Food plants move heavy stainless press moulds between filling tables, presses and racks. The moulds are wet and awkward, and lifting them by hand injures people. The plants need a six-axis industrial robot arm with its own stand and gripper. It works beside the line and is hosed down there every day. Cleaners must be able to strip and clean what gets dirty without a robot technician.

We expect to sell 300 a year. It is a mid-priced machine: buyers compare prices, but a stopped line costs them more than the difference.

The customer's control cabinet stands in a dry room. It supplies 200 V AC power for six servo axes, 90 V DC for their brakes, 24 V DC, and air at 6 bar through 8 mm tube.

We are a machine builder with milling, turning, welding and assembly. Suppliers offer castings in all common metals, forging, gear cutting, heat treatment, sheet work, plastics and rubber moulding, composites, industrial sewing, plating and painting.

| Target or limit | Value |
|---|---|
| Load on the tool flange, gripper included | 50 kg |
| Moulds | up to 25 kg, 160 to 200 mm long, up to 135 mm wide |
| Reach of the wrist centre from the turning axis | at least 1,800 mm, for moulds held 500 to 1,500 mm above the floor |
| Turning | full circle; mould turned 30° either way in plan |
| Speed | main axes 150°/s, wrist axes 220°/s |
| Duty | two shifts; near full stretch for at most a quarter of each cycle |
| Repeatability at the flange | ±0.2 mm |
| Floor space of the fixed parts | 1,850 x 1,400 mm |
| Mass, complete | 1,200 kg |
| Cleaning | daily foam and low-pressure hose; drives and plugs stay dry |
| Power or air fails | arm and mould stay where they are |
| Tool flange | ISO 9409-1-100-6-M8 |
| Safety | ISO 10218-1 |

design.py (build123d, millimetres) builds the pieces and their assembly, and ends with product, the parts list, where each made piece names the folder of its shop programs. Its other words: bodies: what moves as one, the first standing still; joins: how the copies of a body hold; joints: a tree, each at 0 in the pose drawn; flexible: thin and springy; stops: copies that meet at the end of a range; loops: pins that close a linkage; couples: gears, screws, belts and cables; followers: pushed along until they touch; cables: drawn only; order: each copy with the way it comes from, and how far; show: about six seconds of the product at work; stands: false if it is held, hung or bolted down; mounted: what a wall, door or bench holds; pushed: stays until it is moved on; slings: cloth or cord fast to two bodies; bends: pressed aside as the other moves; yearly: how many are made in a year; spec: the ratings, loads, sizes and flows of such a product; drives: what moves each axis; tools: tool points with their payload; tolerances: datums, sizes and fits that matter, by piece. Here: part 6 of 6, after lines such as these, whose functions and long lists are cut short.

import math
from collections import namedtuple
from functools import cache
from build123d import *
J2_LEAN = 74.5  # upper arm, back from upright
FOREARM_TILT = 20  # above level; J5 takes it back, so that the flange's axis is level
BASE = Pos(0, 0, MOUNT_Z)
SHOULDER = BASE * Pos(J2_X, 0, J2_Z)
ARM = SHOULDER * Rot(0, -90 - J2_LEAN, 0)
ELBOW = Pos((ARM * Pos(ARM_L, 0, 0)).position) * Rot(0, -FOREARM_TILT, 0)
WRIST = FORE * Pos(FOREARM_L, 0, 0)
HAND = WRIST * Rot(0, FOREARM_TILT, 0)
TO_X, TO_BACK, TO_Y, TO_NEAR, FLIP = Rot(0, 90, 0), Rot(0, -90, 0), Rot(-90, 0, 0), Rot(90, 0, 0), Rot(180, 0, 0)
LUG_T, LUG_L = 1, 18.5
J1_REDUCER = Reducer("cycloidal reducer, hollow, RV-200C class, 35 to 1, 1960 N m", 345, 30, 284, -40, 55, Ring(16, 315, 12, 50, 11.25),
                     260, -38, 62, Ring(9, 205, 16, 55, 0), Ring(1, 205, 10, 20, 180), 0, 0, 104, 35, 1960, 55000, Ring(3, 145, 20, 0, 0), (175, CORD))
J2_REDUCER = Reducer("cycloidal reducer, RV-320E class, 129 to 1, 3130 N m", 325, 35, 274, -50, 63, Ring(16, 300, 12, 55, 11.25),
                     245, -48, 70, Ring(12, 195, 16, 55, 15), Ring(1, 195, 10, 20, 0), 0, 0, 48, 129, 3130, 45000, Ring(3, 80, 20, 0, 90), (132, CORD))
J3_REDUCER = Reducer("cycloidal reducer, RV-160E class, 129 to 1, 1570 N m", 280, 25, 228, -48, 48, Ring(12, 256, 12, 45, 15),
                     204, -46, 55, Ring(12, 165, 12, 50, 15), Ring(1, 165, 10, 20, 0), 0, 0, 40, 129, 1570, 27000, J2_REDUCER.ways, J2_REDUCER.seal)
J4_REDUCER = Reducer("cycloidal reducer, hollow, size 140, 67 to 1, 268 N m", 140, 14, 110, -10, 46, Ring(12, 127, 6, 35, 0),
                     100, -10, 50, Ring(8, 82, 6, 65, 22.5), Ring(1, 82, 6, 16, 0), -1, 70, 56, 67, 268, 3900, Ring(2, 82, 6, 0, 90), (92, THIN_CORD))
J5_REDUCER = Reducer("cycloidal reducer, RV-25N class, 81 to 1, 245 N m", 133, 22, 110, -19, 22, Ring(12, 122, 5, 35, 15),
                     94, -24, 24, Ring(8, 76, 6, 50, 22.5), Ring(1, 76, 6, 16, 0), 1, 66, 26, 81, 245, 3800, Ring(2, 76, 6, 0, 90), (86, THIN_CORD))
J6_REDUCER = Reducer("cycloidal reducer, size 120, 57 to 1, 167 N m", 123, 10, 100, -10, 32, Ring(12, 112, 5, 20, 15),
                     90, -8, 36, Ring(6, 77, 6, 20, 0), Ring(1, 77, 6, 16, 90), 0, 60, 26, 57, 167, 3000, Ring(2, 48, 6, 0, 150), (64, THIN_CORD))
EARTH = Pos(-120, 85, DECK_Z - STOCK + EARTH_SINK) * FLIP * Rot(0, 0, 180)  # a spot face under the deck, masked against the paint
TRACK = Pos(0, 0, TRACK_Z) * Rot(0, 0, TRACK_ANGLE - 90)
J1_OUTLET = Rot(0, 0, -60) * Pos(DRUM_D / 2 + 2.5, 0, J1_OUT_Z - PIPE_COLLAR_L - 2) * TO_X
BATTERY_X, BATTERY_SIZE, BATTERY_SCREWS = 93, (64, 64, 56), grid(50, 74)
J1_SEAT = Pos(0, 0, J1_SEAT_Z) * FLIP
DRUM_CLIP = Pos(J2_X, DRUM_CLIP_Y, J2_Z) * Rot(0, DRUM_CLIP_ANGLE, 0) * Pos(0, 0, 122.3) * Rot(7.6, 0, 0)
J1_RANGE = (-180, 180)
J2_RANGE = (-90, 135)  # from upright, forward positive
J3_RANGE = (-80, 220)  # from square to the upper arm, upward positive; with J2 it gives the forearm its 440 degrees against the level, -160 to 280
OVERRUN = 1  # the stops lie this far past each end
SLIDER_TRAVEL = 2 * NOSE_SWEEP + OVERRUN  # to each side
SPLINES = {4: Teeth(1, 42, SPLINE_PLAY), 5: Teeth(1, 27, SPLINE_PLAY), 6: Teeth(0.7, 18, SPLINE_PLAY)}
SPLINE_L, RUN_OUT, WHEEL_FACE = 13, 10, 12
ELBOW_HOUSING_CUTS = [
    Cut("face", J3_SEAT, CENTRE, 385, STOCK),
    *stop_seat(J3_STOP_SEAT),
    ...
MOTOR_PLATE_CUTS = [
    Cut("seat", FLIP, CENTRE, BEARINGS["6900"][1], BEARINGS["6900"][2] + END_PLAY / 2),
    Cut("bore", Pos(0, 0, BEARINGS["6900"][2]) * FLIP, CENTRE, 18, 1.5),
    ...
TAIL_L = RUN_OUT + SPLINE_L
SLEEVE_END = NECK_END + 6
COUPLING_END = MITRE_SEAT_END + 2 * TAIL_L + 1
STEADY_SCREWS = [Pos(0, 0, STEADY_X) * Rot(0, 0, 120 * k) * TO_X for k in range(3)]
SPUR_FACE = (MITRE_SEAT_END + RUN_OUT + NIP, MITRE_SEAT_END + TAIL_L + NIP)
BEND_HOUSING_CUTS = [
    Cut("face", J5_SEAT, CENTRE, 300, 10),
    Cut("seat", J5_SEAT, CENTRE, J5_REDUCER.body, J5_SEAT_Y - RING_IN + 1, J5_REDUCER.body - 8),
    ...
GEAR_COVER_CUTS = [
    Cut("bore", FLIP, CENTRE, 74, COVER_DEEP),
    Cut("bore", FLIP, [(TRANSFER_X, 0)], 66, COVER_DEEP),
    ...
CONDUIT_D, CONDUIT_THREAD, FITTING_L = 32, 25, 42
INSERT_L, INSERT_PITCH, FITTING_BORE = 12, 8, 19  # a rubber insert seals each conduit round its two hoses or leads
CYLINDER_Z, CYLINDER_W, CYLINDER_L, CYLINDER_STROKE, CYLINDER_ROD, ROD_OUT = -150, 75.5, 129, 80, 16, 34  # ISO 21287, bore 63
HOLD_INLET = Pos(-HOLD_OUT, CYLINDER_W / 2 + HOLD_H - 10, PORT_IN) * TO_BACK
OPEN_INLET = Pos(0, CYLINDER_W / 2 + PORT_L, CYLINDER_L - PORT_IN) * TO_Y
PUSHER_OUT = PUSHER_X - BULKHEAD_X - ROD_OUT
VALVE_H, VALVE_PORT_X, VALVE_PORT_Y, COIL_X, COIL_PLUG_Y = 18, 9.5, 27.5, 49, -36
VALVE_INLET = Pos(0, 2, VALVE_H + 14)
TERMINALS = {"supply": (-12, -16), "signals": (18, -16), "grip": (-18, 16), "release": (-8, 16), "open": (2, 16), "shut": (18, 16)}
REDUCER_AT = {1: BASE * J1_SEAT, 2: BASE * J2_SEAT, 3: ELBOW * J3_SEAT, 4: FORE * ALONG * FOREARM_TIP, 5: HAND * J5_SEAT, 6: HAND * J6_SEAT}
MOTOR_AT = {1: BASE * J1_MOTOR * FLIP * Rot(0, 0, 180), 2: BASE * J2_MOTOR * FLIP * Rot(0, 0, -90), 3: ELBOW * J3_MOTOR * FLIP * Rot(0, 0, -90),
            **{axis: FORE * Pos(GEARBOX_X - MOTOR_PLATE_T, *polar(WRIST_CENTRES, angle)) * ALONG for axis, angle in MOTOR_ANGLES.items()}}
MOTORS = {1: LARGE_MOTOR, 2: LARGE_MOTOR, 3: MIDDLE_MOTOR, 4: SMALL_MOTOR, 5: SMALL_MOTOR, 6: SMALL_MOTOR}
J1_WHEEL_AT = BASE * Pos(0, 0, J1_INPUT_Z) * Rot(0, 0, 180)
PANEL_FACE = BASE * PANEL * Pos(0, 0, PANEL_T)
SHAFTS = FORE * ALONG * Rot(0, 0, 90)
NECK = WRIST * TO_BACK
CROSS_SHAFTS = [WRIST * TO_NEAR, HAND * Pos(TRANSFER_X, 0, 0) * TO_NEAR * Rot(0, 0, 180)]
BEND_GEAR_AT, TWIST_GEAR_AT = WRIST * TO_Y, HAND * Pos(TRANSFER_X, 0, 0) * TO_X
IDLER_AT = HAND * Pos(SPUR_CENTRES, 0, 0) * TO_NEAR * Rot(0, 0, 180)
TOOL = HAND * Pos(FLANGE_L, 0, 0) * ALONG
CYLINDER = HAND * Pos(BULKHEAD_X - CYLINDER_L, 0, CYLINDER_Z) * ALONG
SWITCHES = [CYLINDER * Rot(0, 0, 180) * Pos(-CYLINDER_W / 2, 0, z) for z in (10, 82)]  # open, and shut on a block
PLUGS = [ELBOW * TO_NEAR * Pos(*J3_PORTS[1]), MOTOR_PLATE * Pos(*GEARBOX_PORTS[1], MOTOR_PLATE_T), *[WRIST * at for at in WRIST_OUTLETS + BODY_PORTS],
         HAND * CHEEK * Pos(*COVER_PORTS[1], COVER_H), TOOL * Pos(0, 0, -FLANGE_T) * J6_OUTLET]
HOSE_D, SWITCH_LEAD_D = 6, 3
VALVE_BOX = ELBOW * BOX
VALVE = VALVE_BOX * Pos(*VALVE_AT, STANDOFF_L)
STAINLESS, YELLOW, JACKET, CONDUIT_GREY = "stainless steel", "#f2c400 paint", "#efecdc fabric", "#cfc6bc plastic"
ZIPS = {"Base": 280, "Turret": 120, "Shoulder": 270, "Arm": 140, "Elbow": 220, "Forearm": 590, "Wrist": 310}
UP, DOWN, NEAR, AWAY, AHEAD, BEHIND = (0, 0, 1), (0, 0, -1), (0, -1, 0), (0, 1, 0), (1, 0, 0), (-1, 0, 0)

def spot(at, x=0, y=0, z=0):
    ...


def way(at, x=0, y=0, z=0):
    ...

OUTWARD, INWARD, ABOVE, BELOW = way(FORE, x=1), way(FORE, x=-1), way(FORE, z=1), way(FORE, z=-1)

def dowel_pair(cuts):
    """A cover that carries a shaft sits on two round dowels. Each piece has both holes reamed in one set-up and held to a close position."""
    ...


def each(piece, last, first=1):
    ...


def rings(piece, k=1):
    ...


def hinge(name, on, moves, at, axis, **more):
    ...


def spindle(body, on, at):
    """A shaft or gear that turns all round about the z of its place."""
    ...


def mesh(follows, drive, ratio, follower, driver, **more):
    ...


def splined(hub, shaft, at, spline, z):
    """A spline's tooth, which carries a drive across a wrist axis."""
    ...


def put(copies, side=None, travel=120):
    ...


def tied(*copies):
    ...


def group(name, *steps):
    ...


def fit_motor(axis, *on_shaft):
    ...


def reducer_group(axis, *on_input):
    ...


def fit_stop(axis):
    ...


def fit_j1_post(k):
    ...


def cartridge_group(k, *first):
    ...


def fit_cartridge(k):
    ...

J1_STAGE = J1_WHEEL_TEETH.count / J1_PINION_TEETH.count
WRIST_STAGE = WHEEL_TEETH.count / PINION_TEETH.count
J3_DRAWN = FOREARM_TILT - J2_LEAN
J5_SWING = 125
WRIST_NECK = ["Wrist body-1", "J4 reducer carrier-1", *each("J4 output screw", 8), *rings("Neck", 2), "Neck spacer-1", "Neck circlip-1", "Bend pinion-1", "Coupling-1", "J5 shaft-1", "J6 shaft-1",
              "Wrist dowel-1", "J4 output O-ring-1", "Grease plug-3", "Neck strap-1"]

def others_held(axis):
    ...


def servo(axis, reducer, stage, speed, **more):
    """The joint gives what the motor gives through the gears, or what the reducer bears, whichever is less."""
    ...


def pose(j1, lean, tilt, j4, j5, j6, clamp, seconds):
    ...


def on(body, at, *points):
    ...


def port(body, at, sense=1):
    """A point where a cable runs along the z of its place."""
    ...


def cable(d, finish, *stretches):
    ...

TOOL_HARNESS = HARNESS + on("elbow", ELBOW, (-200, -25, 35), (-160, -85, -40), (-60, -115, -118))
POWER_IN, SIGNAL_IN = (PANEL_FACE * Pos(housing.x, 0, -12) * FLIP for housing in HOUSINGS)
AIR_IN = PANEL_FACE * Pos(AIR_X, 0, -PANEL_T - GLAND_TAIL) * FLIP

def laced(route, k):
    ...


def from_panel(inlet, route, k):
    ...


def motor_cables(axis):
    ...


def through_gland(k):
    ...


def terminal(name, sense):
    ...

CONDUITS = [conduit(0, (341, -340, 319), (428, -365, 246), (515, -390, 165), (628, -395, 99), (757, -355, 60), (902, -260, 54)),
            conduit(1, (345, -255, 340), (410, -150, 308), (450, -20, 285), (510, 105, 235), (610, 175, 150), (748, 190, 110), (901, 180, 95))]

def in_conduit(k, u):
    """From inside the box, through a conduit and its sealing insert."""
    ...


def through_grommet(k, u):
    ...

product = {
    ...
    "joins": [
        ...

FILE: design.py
        ["Drum strap-1", "Base-1", "tie"], ["Turret strap-1", "Turret-1", "tie"], *[[copy, "Forearm-1", "tie"] for copy in each("Forearm strap", 2)], ["Wrist strap-1", "J6 reducer case-1", "tie"],
        ["Hub strap-1", "Upper arm-1", "tie"], ["Shoulder jacket far-1", "Hub strap-1", "sew"], ["Elbow strap-1", "Upper arm-1", "tie"], ["Arm jacket far-1", "Elbow strap-1", "sew"],
        *[[f"{link} near-1", f"{link} far-1", "sew"] for link in ("Base jacket", "Turret jacket", "Shoulder jacket", "Arm jacket", "Elbow jacket", "Forearm jacket", "Wrist jacket")],
        *[[f"{link} jacket {side}-1", band, "sew"] for side in ("near", "far")
          for link, band in (("Base", "Drum strap-1"), ("Elbow", "Forearm strap-1"), ("Forearm", "Forearm strap-2"), ("Wrist", "Wrist strap-1"), ("Wrist", f"Wrist band {side}-1"), ("Arm", f"Shoulder jacket {side}-1"))],
        *[["Turret jacket skirt-1", copy, "sew"] for copy in ("Turret strap-1", "Turret jacket near-1", "Turret jacket far-1")],
        *[[copy, f"Elbow jacket {side}-1", "sew"] for copy in each("Tie tail", 2) for side in ("near", "far")],
        ["Turret jacket near-1", "Turret strap-1", "sew"], ["Turret zip-1", "Turret jacket skirt-1", "sew"], ["Forearm collar-1", "Forearm jacket near-1", "sew"],
        *[[f"{link} collar-1", f"{link} jacket far-1", "sew"] for link in ("Turret", "Elbow", "Forearm")],
        *[[f"{link} welt-1", f"{link} jacket near-1", "sew"] for link in ("Base", "Turret")],
        *[[f"{link} zip-1", f"{link} jacket {'near' if link in ('Shoulder', 'Arm') else 'far'}-1", "sew"] for link in ZIPS],
        *[["Wrist cuff-1", f"Wrist {part}-1", "sew"] for part in ("jacket near", "jacket far", "gaiter")], ["Wrist gaiter-1", "Neck strap-1", "sew"], ["Neck strap-1", "Wrist body-1", "tie"],
        ["Shoulder ruff-1", "Shoulder jacket near-1", "sew"], ["Wrist ruff-1", "Wrist strap-1", "sew"],
        ["Arm tab-1", "Arm jacket near-1", "sew"], ["Rear tab-1", "Forearm jacket near-1", "sew"], ["Front tab-1", "Forearm jacket near-1", "sew"],
    ],
    "joints": [
        hinge("J1", "base", "turret", BASE * J1_SEAT, UP, range=list(J1_RANGE)),
        hinge("J2", "turret", "upper arm", SHOULDER, AWAY, range=[end + J2_LEAN for end in J2_RANGE]),
        hinge("J3", "upper arm", "elbow", ELBOW, NEAR, range=[end - J3_DRAWN for end in J3_RANGE]),
        # The wrist's ranges are the bare arm's. With the gripper's two conduits on, the controller keeps J4 and J6 together within about 60 degrees
        hinge("J4", "elbow", "wrist", REDUCER_AT[4], OUTWARD, range=[-360, 360], after=others_held(4)),
        hinge("J5", "wrist", "hand", WRIST, NEAR, range=[FOREARM_TILT - J5_SWING, FOREARM_TILT + J5_SWING], after=others_held(5)),
        hinge("J6", "hand", "flange", TOOL, AHEAD, range=[-360, 360], after=others_held(6)),
        {"name": "clamp", "type": "slide", "on": "flange", "moves": "pusher", "at": spot(CYLINDER, z=CYLINDER_L), "axis": AHEAD,
         "range": [-PUSHER_OUT, CYLINDER_STROKE - PUSHER_OUT]},
        *[spindle(f"J{axis} rotor", "turret" if axis < 3 else "elbow", at) for axis, at in MOTOR_AT.items()],
        spindle("centre gear", "turret", J1_WHEEL_AT),
        *[spindle(f"J{axis} shaft", "elbow", SHAFTS) for axis in (4, 5, 6)],
        spindle("bend pinion", "wrist", NECK), spindle("bend gear", "hand", BEND_GEAR_AT),
        spindle("twist pinion", "wrist", NECK), spindle("cross shaft", "wrist", CROSS_SHAFTS[0]),
        spindle("transfer gear", "hand", CROSS_SHAFTS[0]), spindle("idler", "hand", IDLER_AT),
        spindle("front cross shaft", "hand", CROSS_SHAFTS[1]), spindle("twist gear", "hand", TWIST_GEAR_AT),
        hinge("stop slider", "base", "stop slider", BASE * TRACK, UP, range=[-SLIDER_TRAVEL, SLIDER_TRAVEL]),
    ],
    "stops": [{"joint": joint, "at": end + side * OVERRUN - drawn, "between": ["Upper arm-1", cup]} for joint, ends, drawn in (("J2", J2_RANGE, -J2_LEAN), ("J3", J3_RANGE, J3_DRAWN))
              for side, end, cup in zip((-1, 1), ends, each(f"{joint} stop cup", 2))]
             + [{"joint": joint, "at": at, "between": ["J1 stop slider-1", cup]} for side, end, cup in zip((-1, 1), J1_RANGE, each("J1 stop cup", 2))
                for joint, at in (("J1", end + side * OVERRUN), ("stop slider", side * SLIDER_TRAVEL))],
    "followers": [{"joint": "stop slider", "between": ["J1 stop slider-1", "J1 striker-1"], "pushed": True}],
    "couples": [
        mesh("centre gear", "J1", J1_REDUCER.ratio, "J1 reducer input-1", "J1 reducer carrier-1", unit=True),
        mesh("J1 rotor", "centre gear", J1_STAGE, "J1 pinion-1", "J1 wheel-1"),
        mesh("J2 rotor", "J2", J2_REDUCER.ratio, "J2 reducer input-1", "J2 reducer carrier-1", unit=True),
        mesh("J3 rotor", "J3", J3_REDUCER.ratio, "J3 reducer input-1", "J3 reducer carrier-1", unit=True),
        mesh("J4 shaft", "J4", -J4_REDUCER.ratio, "J4 reducer input-1", "J4 reducer carrier-1", unit=True),
        mesh("bend gear", "J5", J5_REDUCER.ratio, "J5 reducer input-1", "J5 reducer carrier-1", unit=True),
        mesh("bend pinion", "bend gear", 1 / J5_REDUCER.ratio - 1, "Bend pinion-1", "Bend gear-1"),  # one to one, less the turn of the housing
        mesh("twist gear", "J6", J6_REDUCER.ratio, "J6 reducer input-1", "J6 reducer carrier-1", unit=True),
        mesh("front cross shaft", "twist gear", -1, "Mitre shaft-3", "Twist gear-1"),
        mesh("idler", "front cross shaft", -1, "Idler-1", "Transfer gear-2"),
        mesh("transfer gear", "idler", -1, "Transfer gear-1", "Idler-1"),
        mesh("twist pinion", "cross shaft", -1, "Mitre shaft-1", "Mitre shaft-2"),
        *[mesh(f"J{axis} rotor", f"J{axis} shaft", -WRIST_STAGE, f"J{axis} pinion-1", f"J{axis} wheel-1") for axis in (4, 5, 6)],
    ],
    "loops": [
        splined("bend pinion", "J5 shaft", NECK, SPLINES[5], SLEEVE_END - TAIL_L + SPLINE_L / 2),
        splined("twist pinion", "J6 shaft", NECK, SPLINES[6], COUPLING_END - TAIL_L + SPLINE_L / 2),
        splined("transfer gear", "cross shaft", CROSS_SHAFTS[0], SPLINES[6], sum(SPUR_FACE) / 2),
    ],
    # Loose cloth gives way: the wrist's bag to the neck as J5 bends, and the shoulder's ruff to the turret bag.
    "bends": [*[[f"Wrist {part}-1", copy] for part in ("jacket near", "jacket far", "band near", "band far", "ruff", "cuff", "zip") for copy in WRIST_NECK],
              ["Shoulder ruff-1", "Turret jacket skirt-1"]],
    "slings": [["Wrist gaiter-1", "wrist", "hand"]],
    "drives": [
        servo(1, J1_REDUCER, J1_STAGE, 175), servo(2, J2_REDUCER, 1, 175), servo(3, J3_REDUCER, 1, 175), servo(4, J4_REDUCER, WRIST_STAGE, 250),
        servo(5, J5_REDUCER, WRIST_STAGE, 250) | {"with": "J4"}, servo(6, J6_REDUCER, WRIST_STAGE, 355) | {"with": "J5"},  # J6 with J4 too
        # At 6 bar. Without current the valve stays where it is. The non-return valve in the cylinder's clamping port keeps the grip if air fails or a hose tears;
        # its hand vent lets the trapped air out.
        {"joint": "clamp", "by": ["Air cylinder-1", "Piston rod-1"], "rated": 1680, "peak": 1870, "speed": 200, "brake": False},
    ],
    "tools": [{"on": "Tool flange-1", "at": spot(TOOL), "payload_kg": 50}],  # at the flange: the gripper takes up 22 kg of it
    # The controller's cabinet, which is left out, feeds all rails through the two connectors on the base:
    #   200 V AC from six servo amplifiers: power connector, one orange lead to each motor. Current at the joint's rated and peak torque, amplifier's peak, contacts, cores:
    #     J1 22 and 54 A, 70 A, 70 A, 4 mm2;  J2 35 and 87 A, 100 A, 100 A, 6 mm2;  J3 18 and 44 A, 50 A, 70 A, 2.5 mm2;  J4 to J6 6 and 15 A at most, 16 A, 16 A, 0.75 mm2.
    #   Protective earth: a core in each orange lead to its motor's frame, and the green-yellow lead to a bare spot face in the base.
    #   90 V DC, 0.5 A a brake, from its brake relay: two more cores of the same leads. The brakes close without current.
    #   5 V DC, 0.3 A an encoder, from the amplifiers' feedback ports: signal connector, one green lead to each encoder.
    #   6 V DC, under 1 mA, from the battery box and its fuse: to the signal connector, and on through the green leads.
    #   24 V DC, 1 A, from its tool supply: a yellow lead to the terminal board, where it is fused. The other yellow lead carries the
    #   outputs for the valve's two 3 W coils and the inputs of the cylinder's two switches. Air at 6 bar: the black hose, from the base to the valve.
    # The stop buttons are on the cabinet and its pendant; they open the amplifiers' contactors and the brake relay.
    "cables": [
        *[lead for axis in MOTORS for lead in motor_cables(axis)],
        cable(3.5, "#9acd32 rubber", port("base", POWER_IN * Pos(0, 30, 0)), on("base", BASE, (-245, 88, 80), (-180, 85, 128)), port("base", BASE * EARTH * Pos(LUG_L, 0, 3.55) * TO_X, -1)),
        cable(4, "red rubber", port("base", PANEL_FACE * Pos(BATTERY_X, 24, -BATTERY_SIZE[2]), -1), on("base", BASE, (-232, -35, 112), (-255, 15, 112)), port("base", SIGNAL_IN * Pos(8, -19, 0), -1)),
        cable(7, "yellow rubber", from_panel(SIGNAL_IN, TOOL_HARNESS, 12), on("elbow", ELBOW, (80, -120, -125), (190, -160, -85), (215, -255, -58), (185, -308, -38), (142, -315, 0)),
              through_gland(2), terminal("supply", -1)),
        cable(7, "yellow rubber", from_panel(SIGNAL_IN, TOOL_HARNESS, 13), on("elbow", ELBOW, (90, -100, -122), (215, -130, -65), (265, -230, -38), (232, -300, -18), (190, -315, 18)),
              through_gland(3), terminal("signals", -1)),
        cable(8, "black rubber", port("base", AIR_IN), laced(TOOL_HARNESS, 14), on("elbow", ELBOW, (70, -130, -108), (170, -125, 0), (205, -105, 150), (222, -165, 215),
                 (250, -228, 285), (262, -285, 290), (228, -300, 220), (228, -300, 110), (205, -305, 42), (150, -298, 20), (100, -315, 30)),
              through_gland(1), on("elbow", VALVE_BOX, (4, -66, 66), (-34, -42, 76)), port("elbow", VALVE * VALVE_INLET, -1)),
        *[cable(4, "black rubber", terminal(name, 1), on("elbow", VALVE_BOX, *points), port("elbow", VALVE * Pos(x, COIL_PLUG_Y, VALVE_H / 2) * TO_Y))
          for name, x, points in (("grip", COIL_X, [(38, -54, 36), (22, -86, 32), (3, -96, 21)]), ("release", -COIL_X, [(46, -56, 66), (10, -84, 80), (-70, -90, 56), (-96, -96, 26)]))],
        *[cable(CONDUIT_D, CONDUIT_GREY, points) for points in CONDUITS],
        *[cable(HOSE_D, "blue rubber", port("elbow", VALVE * Pos(side * VALVE_PORT_X, VALVE_PORT_Y, VALVE_H / 2) * TO_Y), in_conduit(0, -side * INSERT_PITCH / 2), through_grommet(0, 3.2 * side),
                on("flange", HAND, *points), port("flange", CYLINDER * inlet, -1))
          for side, inlet, points in ((-1, HOLD_INLET, []), (1, OPEN_INLET, [(255, -55, -66), (325, -8, -62)]))],
        # The switches' leads keep their spare length in a loop between the cage's two braces.
        *[cable(SWITCH_LEAD_D, "yellow rubber", terminal(name, 1), on("elbow", VALVE_BOX, (TERMINALS[name][0] + 50, 0, 42), (5, 60, 34 + u)), in_conduit(1, u), through_grommet(1, u / 2),
                on("flange", HAND, (218, 50, -70 + u), (204, 22 + u, -30), (208, -30 + u, 30), (245, -45 + u, 30), (278, -10 + u, -15), (285, 25 + u, -60), (280, 62 + u, -105)),
                on("flange", switch, (-35, -25, 4)), port("flange", switch * Pos(0, 0, 4) * TO_X))
          for name, u, switch in zip(("open", "shut"), (-INSERT_PITCH / 2, INSERT_PITCH / 2), SWITCHES)],
    ],
    "order": [
        put(each("Floor pad", 4)), put("Floor plate-1", UP), put("Column-1", UP), put(each("Gusset", 4), UP, 600), put("Top plate-1", UP),
        reducer_group(1, put("J1 wheel-1", UP), put(each("J1 wheel screw", 6), UP)),
        group("turret", put("Turret-1"), put("Riser clip-2", BEHIND), put("Harness clip-1", way(DRUM_CLIP, z=1)), put("Grease nipple-1", UP),
              put("Pipe seal-1", DOWN), put("@J1 reducer", DOWN), put(each("J1 case screw", 12), DOWN), put("J1 striker-1", DOWN), put(each("J1 striker screw", 4), DOWN)),
        group("pipe", put("Cable pipe-1"), put("Pipe grommet-1", DOWN), put("Pipe grommet-2", UP), put("Pipe O-ring-1", UP, 200)),
        group("base", put("Base-1"), put(["Riser clip-1", "Earth washer-1"], DOWN, 160), put("Earth lug-1", DOWN, 160), put("Earth screw-1", DOWN, 160), put("@pipe", UP),
              put("Outlet plug-1", way(J1_OUTLET, z=1)), *fit_j1_post(1), *fit_j1_post(2), put("J1 stop slider-1", UP),
              put("@turret", UP, 200), put(each("J1 output screw", 9), DOWN, 220)),
        put("@base", UP), put(each("Base washer", 4), UP), put(each("Base bolt", 4), UP),
        group("panel", put("Connector panel-1"), put(["Power connector-1", "Connector-1", "Battery box-1", "Air inlet-1"], BEHIND), put("Air inlet nut-1", AHEAD),
              put(each("Power connector screw", 4) + each("Connector screw", 8), BEHIND)),
        put("@panel", BEHIND), put(each("Panel screw", 6), BEHIND),
        *fit_motor(1, "J1 pinion-1", "J1 pinion washer-1", "J1 pinion screw-1"),
        reducer_group(2), put("@J2 reducer", AWAY, 250), put(each("J2 case screw", 16), AWAY), *fit_stop(2),
        put("Grease nipple-2", NEAR), *fit_motor(2),
        group("upper arm", put("Upper arm-1"), put(each("Hub plug", 8), AWAY), put(each("Harness clip", 3, 2) + each("Outlet plug", 3, 2), way(ARM, z=1))),
        put("@upper arm", AWAY), put(each("J2 output screw", 12), AWAY, 160),
        reducer_group(3),
        group("elbow", put("Elbow housing-1"), put("Harness clip-4", INWARD), put(["Grease nipple-3", "Grease plug-1"], NEAR),
              put(each("Plate dowel", 2), INWARD), put("@J3 reducer", AWAY, 200), put(each("J3 case screw", 12), AWAY), *fit_stop(3)),
        put("@elbow", NEAR), put(each("J3 output screw", 12), AWAY, 160), *fit_motor(3),
        put(["Shoulder cover-1", "Elbow cover-1"], AWAY), put(each("Hub cover screw", 12), AWAY),
        group("forearm", put("Forearm-1"), put("J4 shaft seal-1", OUTWARD), put("Grease nipple-5", ABOVE)),
        put("@forearm", OUTWARD), put(each("Forearm screw", 12), OUTWARD, 650),
        group("J4 shaft", put("J4 shaft-1"), put(rings("J4 shaft"), INWARD), put("J4 wheel-1", INWARD)), put("@J4 shaft", INWARD, 980),
        group("twist pinion", put("Mitre shaft-1"), put("Mitre shim-1", INWARD), put(rings("Mitre", 1), INWARD), put("Mitre spacer-1", INWARD), put(rings("Mitre", 2), INWARD), put("Coupling-1", INWARD)),
        group("bend pinion", put("Bend pinion-1"), put("Neck ring-1", INWARD), put("Neck wave washer-1", INWARD), put(rings("Neck", 1), INWARD), put("Neck spacer-1", INWARD),
              put(rings("Neck", 2), INWARD), put("Neck circlip-1", INWARD), put("@twist pinion", OUTWARD)),
        cartridge_group(1, put(rings("Trunnion"), AWAY)), cartridge_group(2), reducer_group(4),
        reducer_group(5, put("Mitre shim-4", NEAR), put("Bend gear-1", NEAR), put("Tail washer-3", AWAY), put("Tail screw-3", AWAY)),
        reducer_group(6, put("Mitre shim-5", BEHIND), put("Twist gear-1", BEHIND), put("Tail washer-4", AHEAD), put("Tail screw-4", AHEAD)),
        group("idler", put("Idler-1"), put(rings("Idler", 1), AWAY), put(rings("Idler", 2), NEAR)),
        group("gear cover", put("Gear cover-1"), put("Idler pin-1", AWAY), put("Tail washer-5", NEAR), put("Tail screw-5", NEAR),
              put("@idler", AWAY), put("Idler circlip-1", AWAY), put(["Grease nipple-6", "Grease plug-7"], NEAR)),
        group("bend housing", put("Bend housing-1"), put(["Trunnion seal-1", *each("Wrist dowel", 5, 4)], NEAR)),
        group("neck", put("Wrist body-1"), put(each("Grease plug", 5, 3), ABOVE), put("Grease plug-6", BELOW), put("@bend pinion", INWARD, 140), put("@J4 reducer", INWARD),
              put(each("J4 output screw", 8), INWARD)),
        # The J4 case's screws are driven from the front, past the wrist body, before the fork goes on.
        put("@neck", OUTWARD),
        *[{"put": each("J4 case screw", last, last - 5), "path": [[60 * v for v in OUTWARD], [120 * v for v in side]]} for last, side in ((6, ABOVE), (12, BELOW))],
        put("@bend housing", AHEAD, 140), *fit_cartridge(1), *fit_cartridge(2), put("@gear cover", NEAR), put(each("Gear cover screw", 6), NEAR),
        put("@J5 reducer", AWAY), put(each("J5 output screw", 8), AWAY), put("Bend cap-1", AWAY), put(each("J5 case screw", 12) + each("Grease nipple", 8, 7), AWAY),
        put("@J6 reducer", AHEAD), put(each("J6 case screw", 12), AHEAD), put("Tool flange-1", AHEAD), put([*each("J6 output screw", 6), "Tool dowel-1"], AHEAD),
        put("Grease plug-8", way(PLUGS[-1], z=1)),
        # The two inner shafts are nested on the bench, where an anvil backs each one's front end while its bearings are pressed on.
        group("inner shafts", put("J5 shaft-1"), put("Steady bush-1", OUTWARD, 500), *[put(copy, way(SHAFTS * at, z=1), 20) for copy, at in zip(each("Steady screw", 3), STEADY_SCREWS)],
              put(rings("J5 shaft"), INWARD), put("J5 wheel-1", INWARD),
              put("J6 shaft-1", INWARD, 1080), put(rings("J6 shaft"), INWARD), put("J6 wheel-1", INWARD), put(rings("Tail"), INWARD)),
        put("@inner shafts", INWARD, 1080),
        put("Motor plate-1", INWARD), put(each("Plate screw", 6) + ["Grease nipple-4", "Grease plug-2"], INWARD),
        *[step for axis in (4, 5, 6) for step in fit_motor(axis, f"J{axis} pinion-1", f"Pinion washer-{axis - 3}", f"Pinion screw-{axis - 3}")],
        put("Box bracket-1", ABOVE), put(each("Bracket screw", 4), ABOVE),
        # The panels are first sewn into bags. Each bag is wrapped round its link, zipped and tied
        *tied("Drum strap-1", "Turret strap-1", "Hub strap-1", "Elbow strap-1", "Forearm strap-1", "Forearm strap-2", "Neck strap-1", "Wrist strap-1", "Turret jacket skirt-1"),
        *tied(*[f"{link} {part}-1" for link in ZIPS for part in ("jacket far", "jacket near", "zip")]),
        *tied("Turret collar-1", "Elbow collar-1", "Forearm collar-1", "Wrist cuff-1", "Wrist gaiter-1", "Base welt-1", "Turret welt-1"),
        *tied("Shoulder ruff-1", "Wrist ruff-1", "Wrist band near-1", "Wrist band far-1", "Arm tab-1", "Rear tab-1", "Front tab-1", *each("Tie tail", 2)),
        group("cage", put("Mount plate-1"), put(each("Side frame", 2), AHEAD), put([*each("Cage deck", 2), "Bulkhead-1", "End jaw-1"], UP, 320), put(each("Cross bar", 3) + each("Cage brace", 2), UP)),
        group("pusher", put("Pusher-1"), put(each("Guide bush", 2), BEHIND), put([*each("Bush circlip", 2), "Grip pad-1"], AHEAD)),
        group("cylinder", put(["Air cylinder-1", "Piston rod-1"]), put(each("Position switch", 2), AHEAD, 160), put(each("Switch set screw", 2), way(SWITCHES[0], x=-1), 20)),
        group("gripper", put("@cage"), {"put": ["Grip pad-2"], "path": [[-20, 0, 0], [0, 0, -180]]},
              put("@cylinder", DOWN, 150), put(each("Cylinder screw", 4), AHEAD, 100), put("@pusher", DOWN, 180), put("Pusher screw-1", AHEAD, 60),
              put(each("Guide rod", 2), AHEAD, 300), put(each("Guide screw", 2), BEHIND, 60),
              put("Side cover-1", NEAR), put(each("Side cover screw", 4), NEAR), put("Side cover-2", AWAY), put(each("Side cover screw", 8, 5), AWAY),
              put("Hose grommet-1", NEAR), put("Hose grommet-2", AWAY), put(each("Conduit fitting", 2), BEHIND), put([*each("Fitting nut", 2), "Hose insert-1", "Lead insert-1"], AHEAD)),
        put("@gripper", AHEAD), put(each("Tool screw", 6), AHEAD, 480),
        group("valve box", put("Valve box-1"), put(each("Standoff", 6), AWAY), put(each("Box ear", 4), NEAR),
              put([*each("Box gland", 3), "Box vent-1"], BELOW), put(each("Gland nut", 4), ABOVE, 20), put(["Low conduit elbow-1", "High conduit elbow-1"], ABOVE), put(each("Elbow nut", 2), BELOW, 20),
              put("Backing plate-1", AWAY), put(["Solenoid valve-1", "Terminal board-1", "Conduit clamp-1"], NEAR),
              put(each("Valve screw", 2) + each("Board screw", 4) + each("Clamp screw", 2), NEAR)),
        group("lid", put("Box lid-1"), put([*each("Lid ear", 4), "Lid gasket-1"], AWAY)),
        put("@valve box", NEAR), put(each("Box seal", 4), NEAR, 130), put(each("Box screw", 4), NEAR, 130), put("@lid", NEAR), put(each("Lid screw", 4), NEAR),
        group("shroud", put("Shroud wrap-1"), put("Shroud front-1", AHEAD), put("Shroud side-1", NEAR), put("Shroud side-2", AWAY), put("Shroud rail-1", NEAR), put("Shroud rail-2", AWAY), put(each("Hatch nut", 4), AHEAD)),
        put(each("Shroud foot", 4), UP), put("@shroud", BEHIND, 400), put(each("Foot bolt", 4), UP), put("Shroud hatch-1", BEHIND), put(each("Hatch knob", 4), BEHIND),
    ],
    "show": [
        pose(-60, 20, -5, 0, 5, 0, -35, 1.5), pose(-60, 40, -30, 0, 30, 0, -35, 0.6), pose(-60, 40, -30, 0, 30, 0, 35, 0.4), pose(-60, 5, 15, 0, -15, 0, 35, 0.6),
        pose(50, 40, 0, 90, 30, -90, 35, 1.4), pose(50, 40, 0, 90, 30, -90, -35, 0.4), pose(0, -J2_LEAN, FOREARM_TILT, 0, -FOREARM_TILT, 0, 0, 1.6),
    ],
    "tolerances": {"Elbow housing": dowel_pair(ELBOW_HOUSING_CUTS), "Motor plate": dowel_pair(MOTOR_PLATE_CUTS),
                   "Bend housing": dowel_pair(BEND_HOUSING_CUTS), "Gear cover": dowel_pair(GEAR_COVER_CUTS)},
    "stands": False,
    "mounted": each("Floor pad", 4),  # by four M20 anchors through plate and pads, which belong to the floor and are not drawn
    "spec": {
        "grams": 560000 + 448000,
        "mates": [["Tool flange-1", "PCD 100"]],
    },
}
